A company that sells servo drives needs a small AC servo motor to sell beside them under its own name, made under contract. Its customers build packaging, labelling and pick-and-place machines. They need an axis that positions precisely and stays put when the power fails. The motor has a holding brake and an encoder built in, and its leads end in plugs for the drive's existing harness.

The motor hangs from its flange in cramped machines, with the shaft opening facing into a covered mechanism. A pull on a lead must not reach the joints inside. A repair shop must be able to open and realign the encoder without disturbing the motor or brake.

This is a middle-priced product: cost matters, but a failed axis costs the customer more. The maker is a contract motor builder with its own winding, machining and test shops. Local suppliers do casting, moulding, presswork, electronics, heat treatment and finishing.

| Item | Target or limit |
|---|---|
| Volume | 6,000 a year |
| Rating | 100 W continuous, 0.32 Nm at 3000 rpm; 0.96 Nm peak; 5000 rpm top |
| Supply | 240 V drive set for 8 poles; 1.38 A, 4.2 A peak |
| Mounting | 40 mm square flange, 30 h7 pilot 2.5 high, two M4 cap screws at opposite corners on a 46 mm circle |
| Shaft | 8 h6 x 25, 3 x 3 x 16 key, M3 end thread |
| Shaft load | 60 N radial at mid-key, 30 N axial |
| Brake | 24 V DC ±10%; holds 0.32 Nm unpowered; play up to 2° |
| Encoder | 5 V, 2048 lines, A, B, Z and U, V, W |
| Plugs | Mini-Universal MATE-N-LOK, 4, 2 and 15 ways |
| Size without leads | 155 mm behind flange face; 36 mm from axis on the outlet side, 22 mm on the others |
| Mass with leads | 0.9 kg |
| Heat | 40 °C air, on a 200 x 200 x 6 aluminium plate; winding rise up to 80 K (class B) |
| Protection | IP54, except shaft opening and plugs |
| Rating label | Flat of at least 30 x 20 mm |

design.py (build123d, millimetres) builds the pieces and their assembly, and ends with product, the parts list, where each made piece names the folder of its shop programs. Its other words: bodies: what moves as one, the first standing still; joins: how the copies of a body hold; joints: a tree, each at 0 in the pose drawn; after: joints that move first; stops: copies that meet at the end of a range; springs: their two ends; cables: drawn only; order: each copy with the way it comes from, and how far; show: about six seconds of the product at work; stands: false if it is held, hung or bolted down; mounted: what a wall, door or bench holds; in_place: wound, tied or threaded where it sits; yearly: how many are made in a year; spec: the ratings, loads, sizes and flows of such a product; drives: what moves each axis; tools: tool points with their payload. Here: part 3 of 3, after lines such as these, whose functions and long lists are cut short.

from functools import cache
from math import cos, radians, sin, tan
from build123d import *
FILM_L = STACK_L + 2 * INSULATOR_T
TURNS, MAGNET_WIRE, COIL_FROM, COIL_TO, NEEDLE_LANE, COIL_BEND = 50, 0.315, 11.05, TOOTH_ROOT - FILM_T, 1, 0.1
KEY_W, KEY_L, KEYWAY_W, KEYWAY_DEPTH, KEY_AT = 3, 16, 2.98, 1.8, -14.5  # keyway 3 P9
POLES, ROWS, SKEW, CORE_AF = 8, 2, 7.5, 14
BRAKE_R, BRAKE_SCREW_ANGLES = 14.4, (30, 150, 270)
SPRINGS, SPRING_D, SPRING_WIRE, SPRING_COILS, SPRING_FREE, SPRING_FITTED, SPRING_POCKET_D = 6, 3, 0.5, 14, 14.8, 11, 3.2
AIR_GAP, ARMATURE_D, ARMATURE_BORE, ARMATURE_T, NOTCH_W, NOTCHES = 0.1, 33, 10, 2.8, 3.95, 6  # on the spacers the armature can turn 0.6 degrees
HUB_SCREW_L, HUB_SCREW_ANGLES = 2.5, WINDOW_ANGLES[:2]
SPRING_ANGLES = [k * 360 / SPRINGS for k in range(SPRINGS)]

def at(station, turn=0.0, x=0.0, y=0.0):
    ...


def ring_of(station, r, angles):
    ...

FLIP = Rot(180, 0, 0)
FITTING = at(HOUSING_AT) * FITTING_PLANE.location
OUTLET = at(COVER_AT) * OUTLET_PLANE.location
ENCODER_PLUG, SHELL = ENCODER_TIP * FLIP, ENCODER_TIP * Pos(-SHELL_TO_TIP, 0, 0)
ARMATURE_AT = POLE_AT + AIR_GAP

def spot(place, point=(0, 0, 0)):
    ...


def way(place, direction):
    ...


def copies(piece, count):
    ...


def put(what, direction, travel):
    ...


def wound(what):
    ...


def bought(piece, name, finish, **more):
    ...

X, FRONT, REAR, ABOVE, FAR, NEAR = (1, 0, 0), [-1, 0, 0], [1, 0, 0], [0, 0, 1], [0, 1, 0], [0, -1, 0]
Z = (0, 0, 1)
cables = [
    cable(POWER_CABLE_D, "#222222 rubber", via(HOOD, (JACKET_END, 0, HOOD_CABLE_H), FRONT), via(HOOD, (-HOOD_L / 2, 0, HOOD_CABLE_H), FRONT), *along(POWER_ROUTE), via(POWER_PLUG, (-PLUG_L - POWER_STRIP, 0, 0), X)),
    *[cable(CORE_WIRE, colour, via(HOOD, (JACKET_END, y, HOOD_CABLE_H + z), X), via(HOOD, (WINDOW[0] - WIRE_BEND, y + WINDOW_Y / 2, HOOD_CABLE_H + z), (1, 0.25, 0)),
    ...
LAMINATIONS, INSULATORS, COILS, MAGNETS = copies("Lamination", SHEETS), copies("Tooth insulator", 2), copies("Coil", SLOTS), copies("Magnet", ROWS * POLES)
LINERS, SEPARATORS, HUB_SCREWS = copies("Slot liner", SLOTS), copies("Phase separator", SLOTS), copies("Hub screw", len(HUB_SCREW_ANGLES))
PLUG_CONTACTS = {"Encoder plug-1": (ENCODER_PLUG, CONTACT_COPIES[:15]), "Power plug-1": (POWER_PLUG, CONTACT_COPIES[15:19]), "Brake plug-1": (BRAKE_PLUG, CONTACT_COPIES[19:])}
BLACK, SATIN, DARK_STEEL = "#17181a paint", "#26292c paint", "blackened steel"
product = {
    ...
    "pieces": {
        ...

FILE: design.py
        # only the wire of both kinds of coil is bought: the maker winds them, and each is drawn as one solid
        **bought("Coil", f"enamelled copper wire {MAGNET_WIRE} mm, class F, {TURNS} turns wound on the tooth", "copper", material="copper", grams=3.2),
        **bought("Brake coil", "enamelled copper wire 0.15 mm, 1500 turns, taped, brake coil 24 V 6 W", "copper", material="copper", grams=15.3),
        **bought("Stator resin", "heat-conducting epoxy potting resin, class F, poured under vacuum", "#2b2622 plastic", material="bakelite", grams=9),  # filled epoxy
        **bought("Magnet", "NdFeB N42SH bread-loaf magnet 5.6 x 2.5 x 17.4, nickel plated", "nickel", material="steel", grams=1.7),  # sintered NdFeB
        **bought("Magnet tape", "resin-impregnated glass banding tape 0.2 mm", "#e4dfb4 plastic", material="fabric", grams=0.8),  # glass and epoxy, hard once cured
        **bought("Key", "parallel key DIN 6885 A 3x3x16", "steel", material="steel C45"),
        **bought("Shaft cap", "soft vinyl end cap 8 x 24", "#1f3fae plastic", material="TPE", grams=0.5),  # soft PVC, taken off before use
        **bought("Wave washer", "wave spring washer for a 22 mm bearing seat, 21.7 x 16.5 x 0.25, 37 N", DARK_STEEL, material="spring steel", flexible=True),
        # both bearings are sealed and greased (2RS), with clearance MC4 for their tight journals; each outer ring stands with its balls, cage and seals
        **bought("Front outer ring", "ball bearing 608-2RS MC4, 8 x 22 x 7", "steel", material="bearing steel 100Cr6"),
        **bought("Front inner ring", "ball bearing 608-2RS MC4, 8 x 22 x 7", "steel", material="bearing steel 100Cr6"),
        **bought("Rear outer ring", "ball bearing 606-2RS MC4, 6 x 17 x 6", "steel", material="bearing steel 100Cr6", grams=4.5),
        **bought("Rear inner ring", "ball bearing 606-2RS MC4, 6 x 17 x 6", "steel", material="bearing steel 100Cr6", grams=1.5),
        **bought("Front O-ring", "ORING 33x1", "black rubber", material="rubber NBR"),
        **bought("Plate O-ring", "ORING 34x1", "black rubber", material="rubber NBR"),
        **bought("Code disc", "glass code disc 21 x 8 x 1, 2048 lines, index and 8-pole commutation tracks", "clear", material="glass", grams=0.8),
        **bought("Infrared LED", "collimated infrared LED 3 mm, 850 nm, 1.5 V 0.03 W", "clear", material="PC", grams=0.1),  # cast in epoxy
        **bought("Photo sensor", "phased-array encoder photo sensor with reticle, 6 channels, QFN32, 5 V, 110 C", "black plastic", material="PC", grams=0.1),  # silicon in epoxy, under a glass window
        # socket and plugs are of their makers' own polyamides, the three outer plugs of PA66
        **bought("Board socket", "Molex Pico-Clasp 501331-1507 socket, 15 ways, 105 C", "#efe8d4 plastic", material="PA6", grams=0.3),
        **bought("Board plug", "Molex Pico-Clasp 501330-1500 plug with crimp contacts, 15 ways, 105 C", "white plastic", material="PA6", grams=0.2),
        **bought("Earth lug", "crimp ring terminal DIN 46234 2.5-0.5", "tin", material="copper"),
        **bought("Lock washer", "serrated lock washer DIN 6798 A 2.7", "zinc steel", material="spring steel"),
        **bought("Power ferrule", "hexagon crimp ferrule for a 7.5 mm cable", "tin", material="brass C260"),
        **bought("Encoder ferrule", "crimp ferrule for a 7 mm cable", "tin", material="brass C260"),
        **bought("Brake ferrule", "oval crimp ferrule for two 1.3 mm wires", "tin", material="brass C260"),
        **bought("Encoder plug", "Mini-Universal MATE-N-LOK plug housing 172171-1, 15 ways", "#ece4cf plastic", material="PA6"),
        **bought("Power plug", "Mini-Universal MATE-N-LOK plug housing 172167-1, 4 ways, 600 V 9 A", "#ece4cf plastic", material="PA6"),
        **bought("Brake plug", "Mini-Universal MATE-N-LOK plug housing 172165-1, 2 ways", "#ece4cf plastic", material="PA6"),
        **bought("Contact", "Mini-Universal MATE-N-LOK crimp socket contact", "tin", material="brass C260", grams=0.15, flexible=True),  # rolled from thin strip, with springy lances; drawn round
        **bought("Shrink sleeve", "heat-shrink tube 9.5 / 4.8", "#2c2c2c rubber", material="rubber"),  # polyolefin
        # screws in metal, but for the earth screw, go in with thread locker, which also seals the through holes under the outlets; it has no join
        **bought("Cover screw", "ISO4762 M2.5x35", DARK_STEEL),
        **bought("Hood screw", "ISO4762 M2.5x8", DARK_STEEL),
        **bought("Fitting screw", "ISO4762 M2.5x6", DARK_STEEL),
        **bought("Block screw", "ISO4762 M2.5x12", DARK_STEEL),
        **bought("Brake screw", "ISO4762 M2x30", DARK_STEEL),
        **bought("Retainer screw", "ISO4762 M2x5", DARK_STEEL),
        **bought("Phasing screw", "ISO4762 M2x6", DARK_STEEL),
        **bought("Phasing washer", "ISO7089 M2", "zinc steel"),
        **bought("Set screw", "ISO4026 M2x3", DARK_STEEL),
        **bought("Hub screw", "ISO4026 M2x2.5", DARK_STEEL),
        **bought("Board screw", "TAPPING 2.2x8", "zinc steel"),
        **bought("Earth screw", "ISO7045 M2.5x4", "zinc steel"),
        **bought("Shell screw", "ISO7045 M2x10", "zinc steel"),
        **bought("Shell nut", "ISO4032 M2", "zinc steel"),
    },
    "bodies": {
        "stator": ["Frame-1"],
        # the friction disc turns with the rotor, but floats along its hub and so clears both plates
        "rotor": ["Shaft-1", *copies("Rotor core", ROWS), *MAGNETS, "Magnet tape-1", *copies("Balance ring", 2), "Key-1", "Shaft cap-1", "Front inner ring-1", "Rear inner ring-1",
                  "Brake hub-1", "Friction disc-1", "Encoder hub-1", *HUB_SCREWS, "Code disc-1"],
        "armature": ["Armature-1"],
    },
    "joins": [
        *[[a, b, "glue"] for a, b in zip(LAMINATIONS, LAMINATIONS[1:])],  # bonding varnish
        *[[sheet, "Frame-1", "press"] for sheet in LAMINATIONS],  # the bonded stack is shrunk into the warm frame as one
        # the resin bonds the wound stator, and joins its end turns to the frame
        *[[piece, "Stator resin-1", "glue"] for piece in ("Frame-1", *INSULATORS, *COILS, "Connection ring-1")],
        *[[cap, LAMINATIONS[-k], "glue"] for k, cap in enumerate(INSULATORS)],
        *[[coil, INSULATORS[1], "glue"] for coil in COILS],
        *[[film, coil, "glue"] for films in (LINERS, SEPARATORS) for film, coil in zip(films, COILS)],
        *[[coil, "Connection ring-1", "solder"] for coil in COILS],
        *[[piece, "Shaft-1", "press"] for piece in (*copies("Rotor core", ROWS), *copies("Balance ring", 2), "Front inner ring-1", "Rear inner ring-1", "Brake hub-1", "Key-1", "Shaft cap-1")],
        *[[magnet, f"Rotor core-{k // POLES + 1}", "glue"] for k, magnet in enumerate(MAGNETS)],
        *[["Magnet tape-1", magnet, "glue"] for magnet in MAGNETS],
        ["Code disc-1", "Encoder hub-1", "glue"], ["Infrared LED-1", "Encoder carrier-1", "glue"],
        ["Window grommet-1", "Frame-1", "press"], ["Lead bush-1", "Brake housing-1", "press"], ["Shrink sleeve-1", "Plug shell-1", "clamp"], ["Shrink sleeve-1", "Plug shell-2", "clamp"],
        ["Brake coil-1", "Magnet cup-1", "glue"], ["Label-1", "Frame-1", "glue"],
        ["Photo sensor-1", "Encoder board-1", "solder"], ["Board socket-1", "Encoder board-1", "solder"],
        ["Board plug-1", "Board socket-1", "press"],  # it is pushed in and pulled by hand
        *[[contact, plug, "snap"] for plug, (_, contacts) in PLUG_CONTACTS.items() for contact in contacts],
    ],
    "joints": [
        # the brake coil pulls the armature in against the springs; it is a solenoid, and is not listed among the drives
        {"name": "brake", "type": "slide", "on": "stator", "moves": "armature", "at": spot(at(ARMATURE_AT)), "axis": FRONT, "range": [0, AIR_GAP]},
        {"name": "shaft", "type": "hinge", "on": "stator", "moves": "rotor", "at": spot(at(0)), "axis": FRONT, "after": {"brake": AIR_GAP}},
    ],
    "stops": [{"joint": "brake", "at": 0, "between": ["Armature-1", "Friction disc-1"]}, {"joint": "brake", "at": AIR_GAP, "between": ["Armature-1", "Magnet cup-1"]}],
    "springs": [{"copy": f"Brake spring-{k + 1}", "from": ["stator", spot(place)], "to": ["armature", spot(place, (0, 0, SPRING_FITTED))]} for k, place in enumerate(ring_of(ARMATURE_AT - SPRING_FITTED, BRAKE_R, SPRING_ANGLES))],
    "drives": [
        {"joint": "shaft", "by": ["Coil-1", "Magnet-1"], "rated": 0.32, "peak": 0.96, "speed": 5000 * 6, "brake": True},
    ],
    "tools": [{"on": "Shaft-1", "at": spot(at(KEY_AT)), "payload_kg": 6}],
    "cables": cables,
    "order": [
        {"group": "stator pack", "steps": [
            {"put": [LAMINATIONS[0]]}, *[put(sheet, REAR, 5) for sheet in LAMINATIONS[1:]],
            put(LINERS, REAR, FILM_L), put(INSULATORS[0], FRONT, 10), put(INSULATORS[1], REAR, 10),
            *[wound(coil) for coil in COILS], put(SEPARATORS, FRONT, 45), put("Connection ring-1", REAR, 10)]},
        {"put": ["Frame-1"]},
        put("@stator pack", REAR, 65), put("Set screw-1", ABOVE, 10),

        put("Window grommet-1", ABOVE, 10), {"put": ["Stator resin-1"], "in_place": "poured"},  # once the phase leads are soldered
        put("Earth lug-1", ABOVE, 10), put("Lock washer-1", ABOVE, 10), put("Earth screw-1", ABOVE, 10),
        # seal and ferrule come down together, on the power cable
        put("Hood seal-1", ABOVE, 15), put("Power ferrule-1", ABOVE, 15), put("Power hood-1", ABOVE, 20), put(copies("Hood screw", 2), ABOVE, 20),
        # the press's nest takes each core by its flats, and so sets the skew
        {"group": "rotor", "steps": [
            {"put": ["Shaft-1"]}, put("Balance ring-1", REAR, 110), put("Rotor core-1", REAR, 105), put("Rotor core-2", REAR, 90), put("Balance ring-2", REAR, 70),
            *[put(magnet, way(at(0, k // POLES * SKEW + k * 360 / POLES), X), 10) for k, magnet in enumerate(MAGNETS)],
            wound("Magnet tape-1"), put(["Front inner ring-1", "Front outer ring-1"], FRONT, 35)]},
        put("@rotor", FRONT, 120),  # magnetised and balanced, on a guide
        {"group": "flange", "steps": [{"put": ["Front flange-1"]}, put("Front O-ring-1", REAR, 10), put("Wave washer-1", REAR, 15)]},
        put("@flange", FRONT, 40),
        # the brake is closed on the middle plate, and its gap, release and torque are tried on the bench
        {"group": "brake", "steps": [
            {"put": ["Middle plate-1"]}, put("Plate O-ring-1", FRONT, 10), put("Plate O-ring-2", REAR, 10), put("Magnet cup-1", REAR, 10), put("Brake coil-1", REAR, 20),
            put(copies("Brake spring", SPRINGS), REAR, 15), put("Armature-1", REAR, 10), put(copies("Spacer", 3), REAR, 10),
            put("Friction disc-1", REAR, 10), put("Fixed plate-1", REAR, 10), put(copies("Brake screw", 3), REAR, 35)]},
        # a collet on the output end holds the rotor true until the rear bearing is in; the hub goes on with the brake lifted, and touches no spring
        put("@brake", REAR, 60), put("Brake hub-1", REAR, 30),
        put("Brake housing-1", REAR, 50), put(copies("Tie bolt", 2), REAR, 110),
        put("Lead bush-1", way(FITTING, Z), 10), put("Brake ferrule-1", way(FITTING, Z), 10), put("Lead fitting-1", way(FITTING, Z), 10), put(copies("Fitting screw", 2), way(FITTING, Z), 15),
        put(["Rear inner ring-1", "Rear outer ring-1"], REAR, 20), put("Bearing retainer-1", REAR, 15), put(copies("Retainer screw", 2), REAR, 15),
        {"group": "carrier", "steps": [{"put": ["Encoder carrier-1"]}, put("Infrared LED-1", FRONT, 12)]},
        put("@carrier", REAR, 15), put(copies("Phasing washer", 2), REAR, 15), put(copies("Phasing screw", 2), REAR, 20),
        # on a mandrel the disc is centred by its track to 0.005, with its index at the first hub screw, before the glue cures
        {"group": "disc", "steps": [{"put": ["Encoder hub-1"]}, put("Code disc-1", REAR, 5)]},
        put("@disc", REAR, 15),
        {"group": "board", "steps": [{"put": ["Encoder board-1"]}, put("Photo sensor-1", FRONT, 5), put("Board socket-1", REAR, 5)]},
        put("@board", REAR, 10), put(copies("Board screw", 2), REAR, 12), put("Board plug-1", REAR, 10),
        # current in two phases holds the rotor on a pole; the free hub is turned to the index, lifted against the shim and locked through the windows; the carrier's slots trim the rest
        *[put(screw, way(at(0, angle), X), 20) for screw, angle in zip(HUB_SCREWS, HUB_SCREW_ANGLES)],
        {"group": "cover", "steps": [{"put": ["Encoder cover-1"]}, {"put": ["Encoder ferrule-1"], "path": [[0, 0, -5], [-30, 0, 0]]}]},
        put("Cover gasket-1", REAR, 25), put("@cover", REAR, 30), put(copies("Cover screw", 2), REAR, 40),
        put("Cable bush-1", way(OUTLET, Z), 10), put("Outlet block-1", way(OUTLET, Z), 15), put(copies("Block screw", 2), way(OUTLET, Z), 20),
        *[step for plug, (place, contacts) in PLUG_CONTACTS.items() for step in (put(plug, way(place, X), 20), put(contacts, way(place, FRONT), 25))],
        put("Shrink sleeve-1", way(SHELL, FRONT), 5), put("Plug shell-1", way(SHELL, Z), 15), put("Plug shell-2", way(SHELL * FLIP, Z), 5),
        put("Shell nut-1", way(SHELL, Z), 5), put("Shell nut-2", way(SHELL * FLIP, Z), 5), put("Shell screw-1", way(SHELL, Z), 12), put("Shell screw-2", way(SHELL * FLIP, Z), 12),
        put("Key-1", FAR, 10), put("Shaft cap-1", FRONT, 30), put("Label-1", NEAR, 10),
    ],
    "show": [{"move": {"brake": AIR_GAP}, "seconds": 0.5}, {"move": {"shaft": 180}, "seconds": 1}, {"move": {"shaft": 90}, "seconds": 0.7},
             {"move": {"shaft": 1080}, "seconds": 2, "steady": True}, {"move": {"shaft": 720}, "seconds": 1.3}, {"move": {"brake": 0}, "seconds": 0.5}],
    "stands": False,
    "mounted": ["Front flange-1"],
    "spec": {
        "grams": 770,
        "volts": 240, "watts": 100,
        "mates": [["Front flange-1", "PCD 46"]],
        "loads": [{"on": "Shaft-1", "newtons": 60, "way": [0, 0, -1], "at": spot(at(KEY_AT))}, {"joint": "shaft", "newton_metres": 0.96}],
    },
}
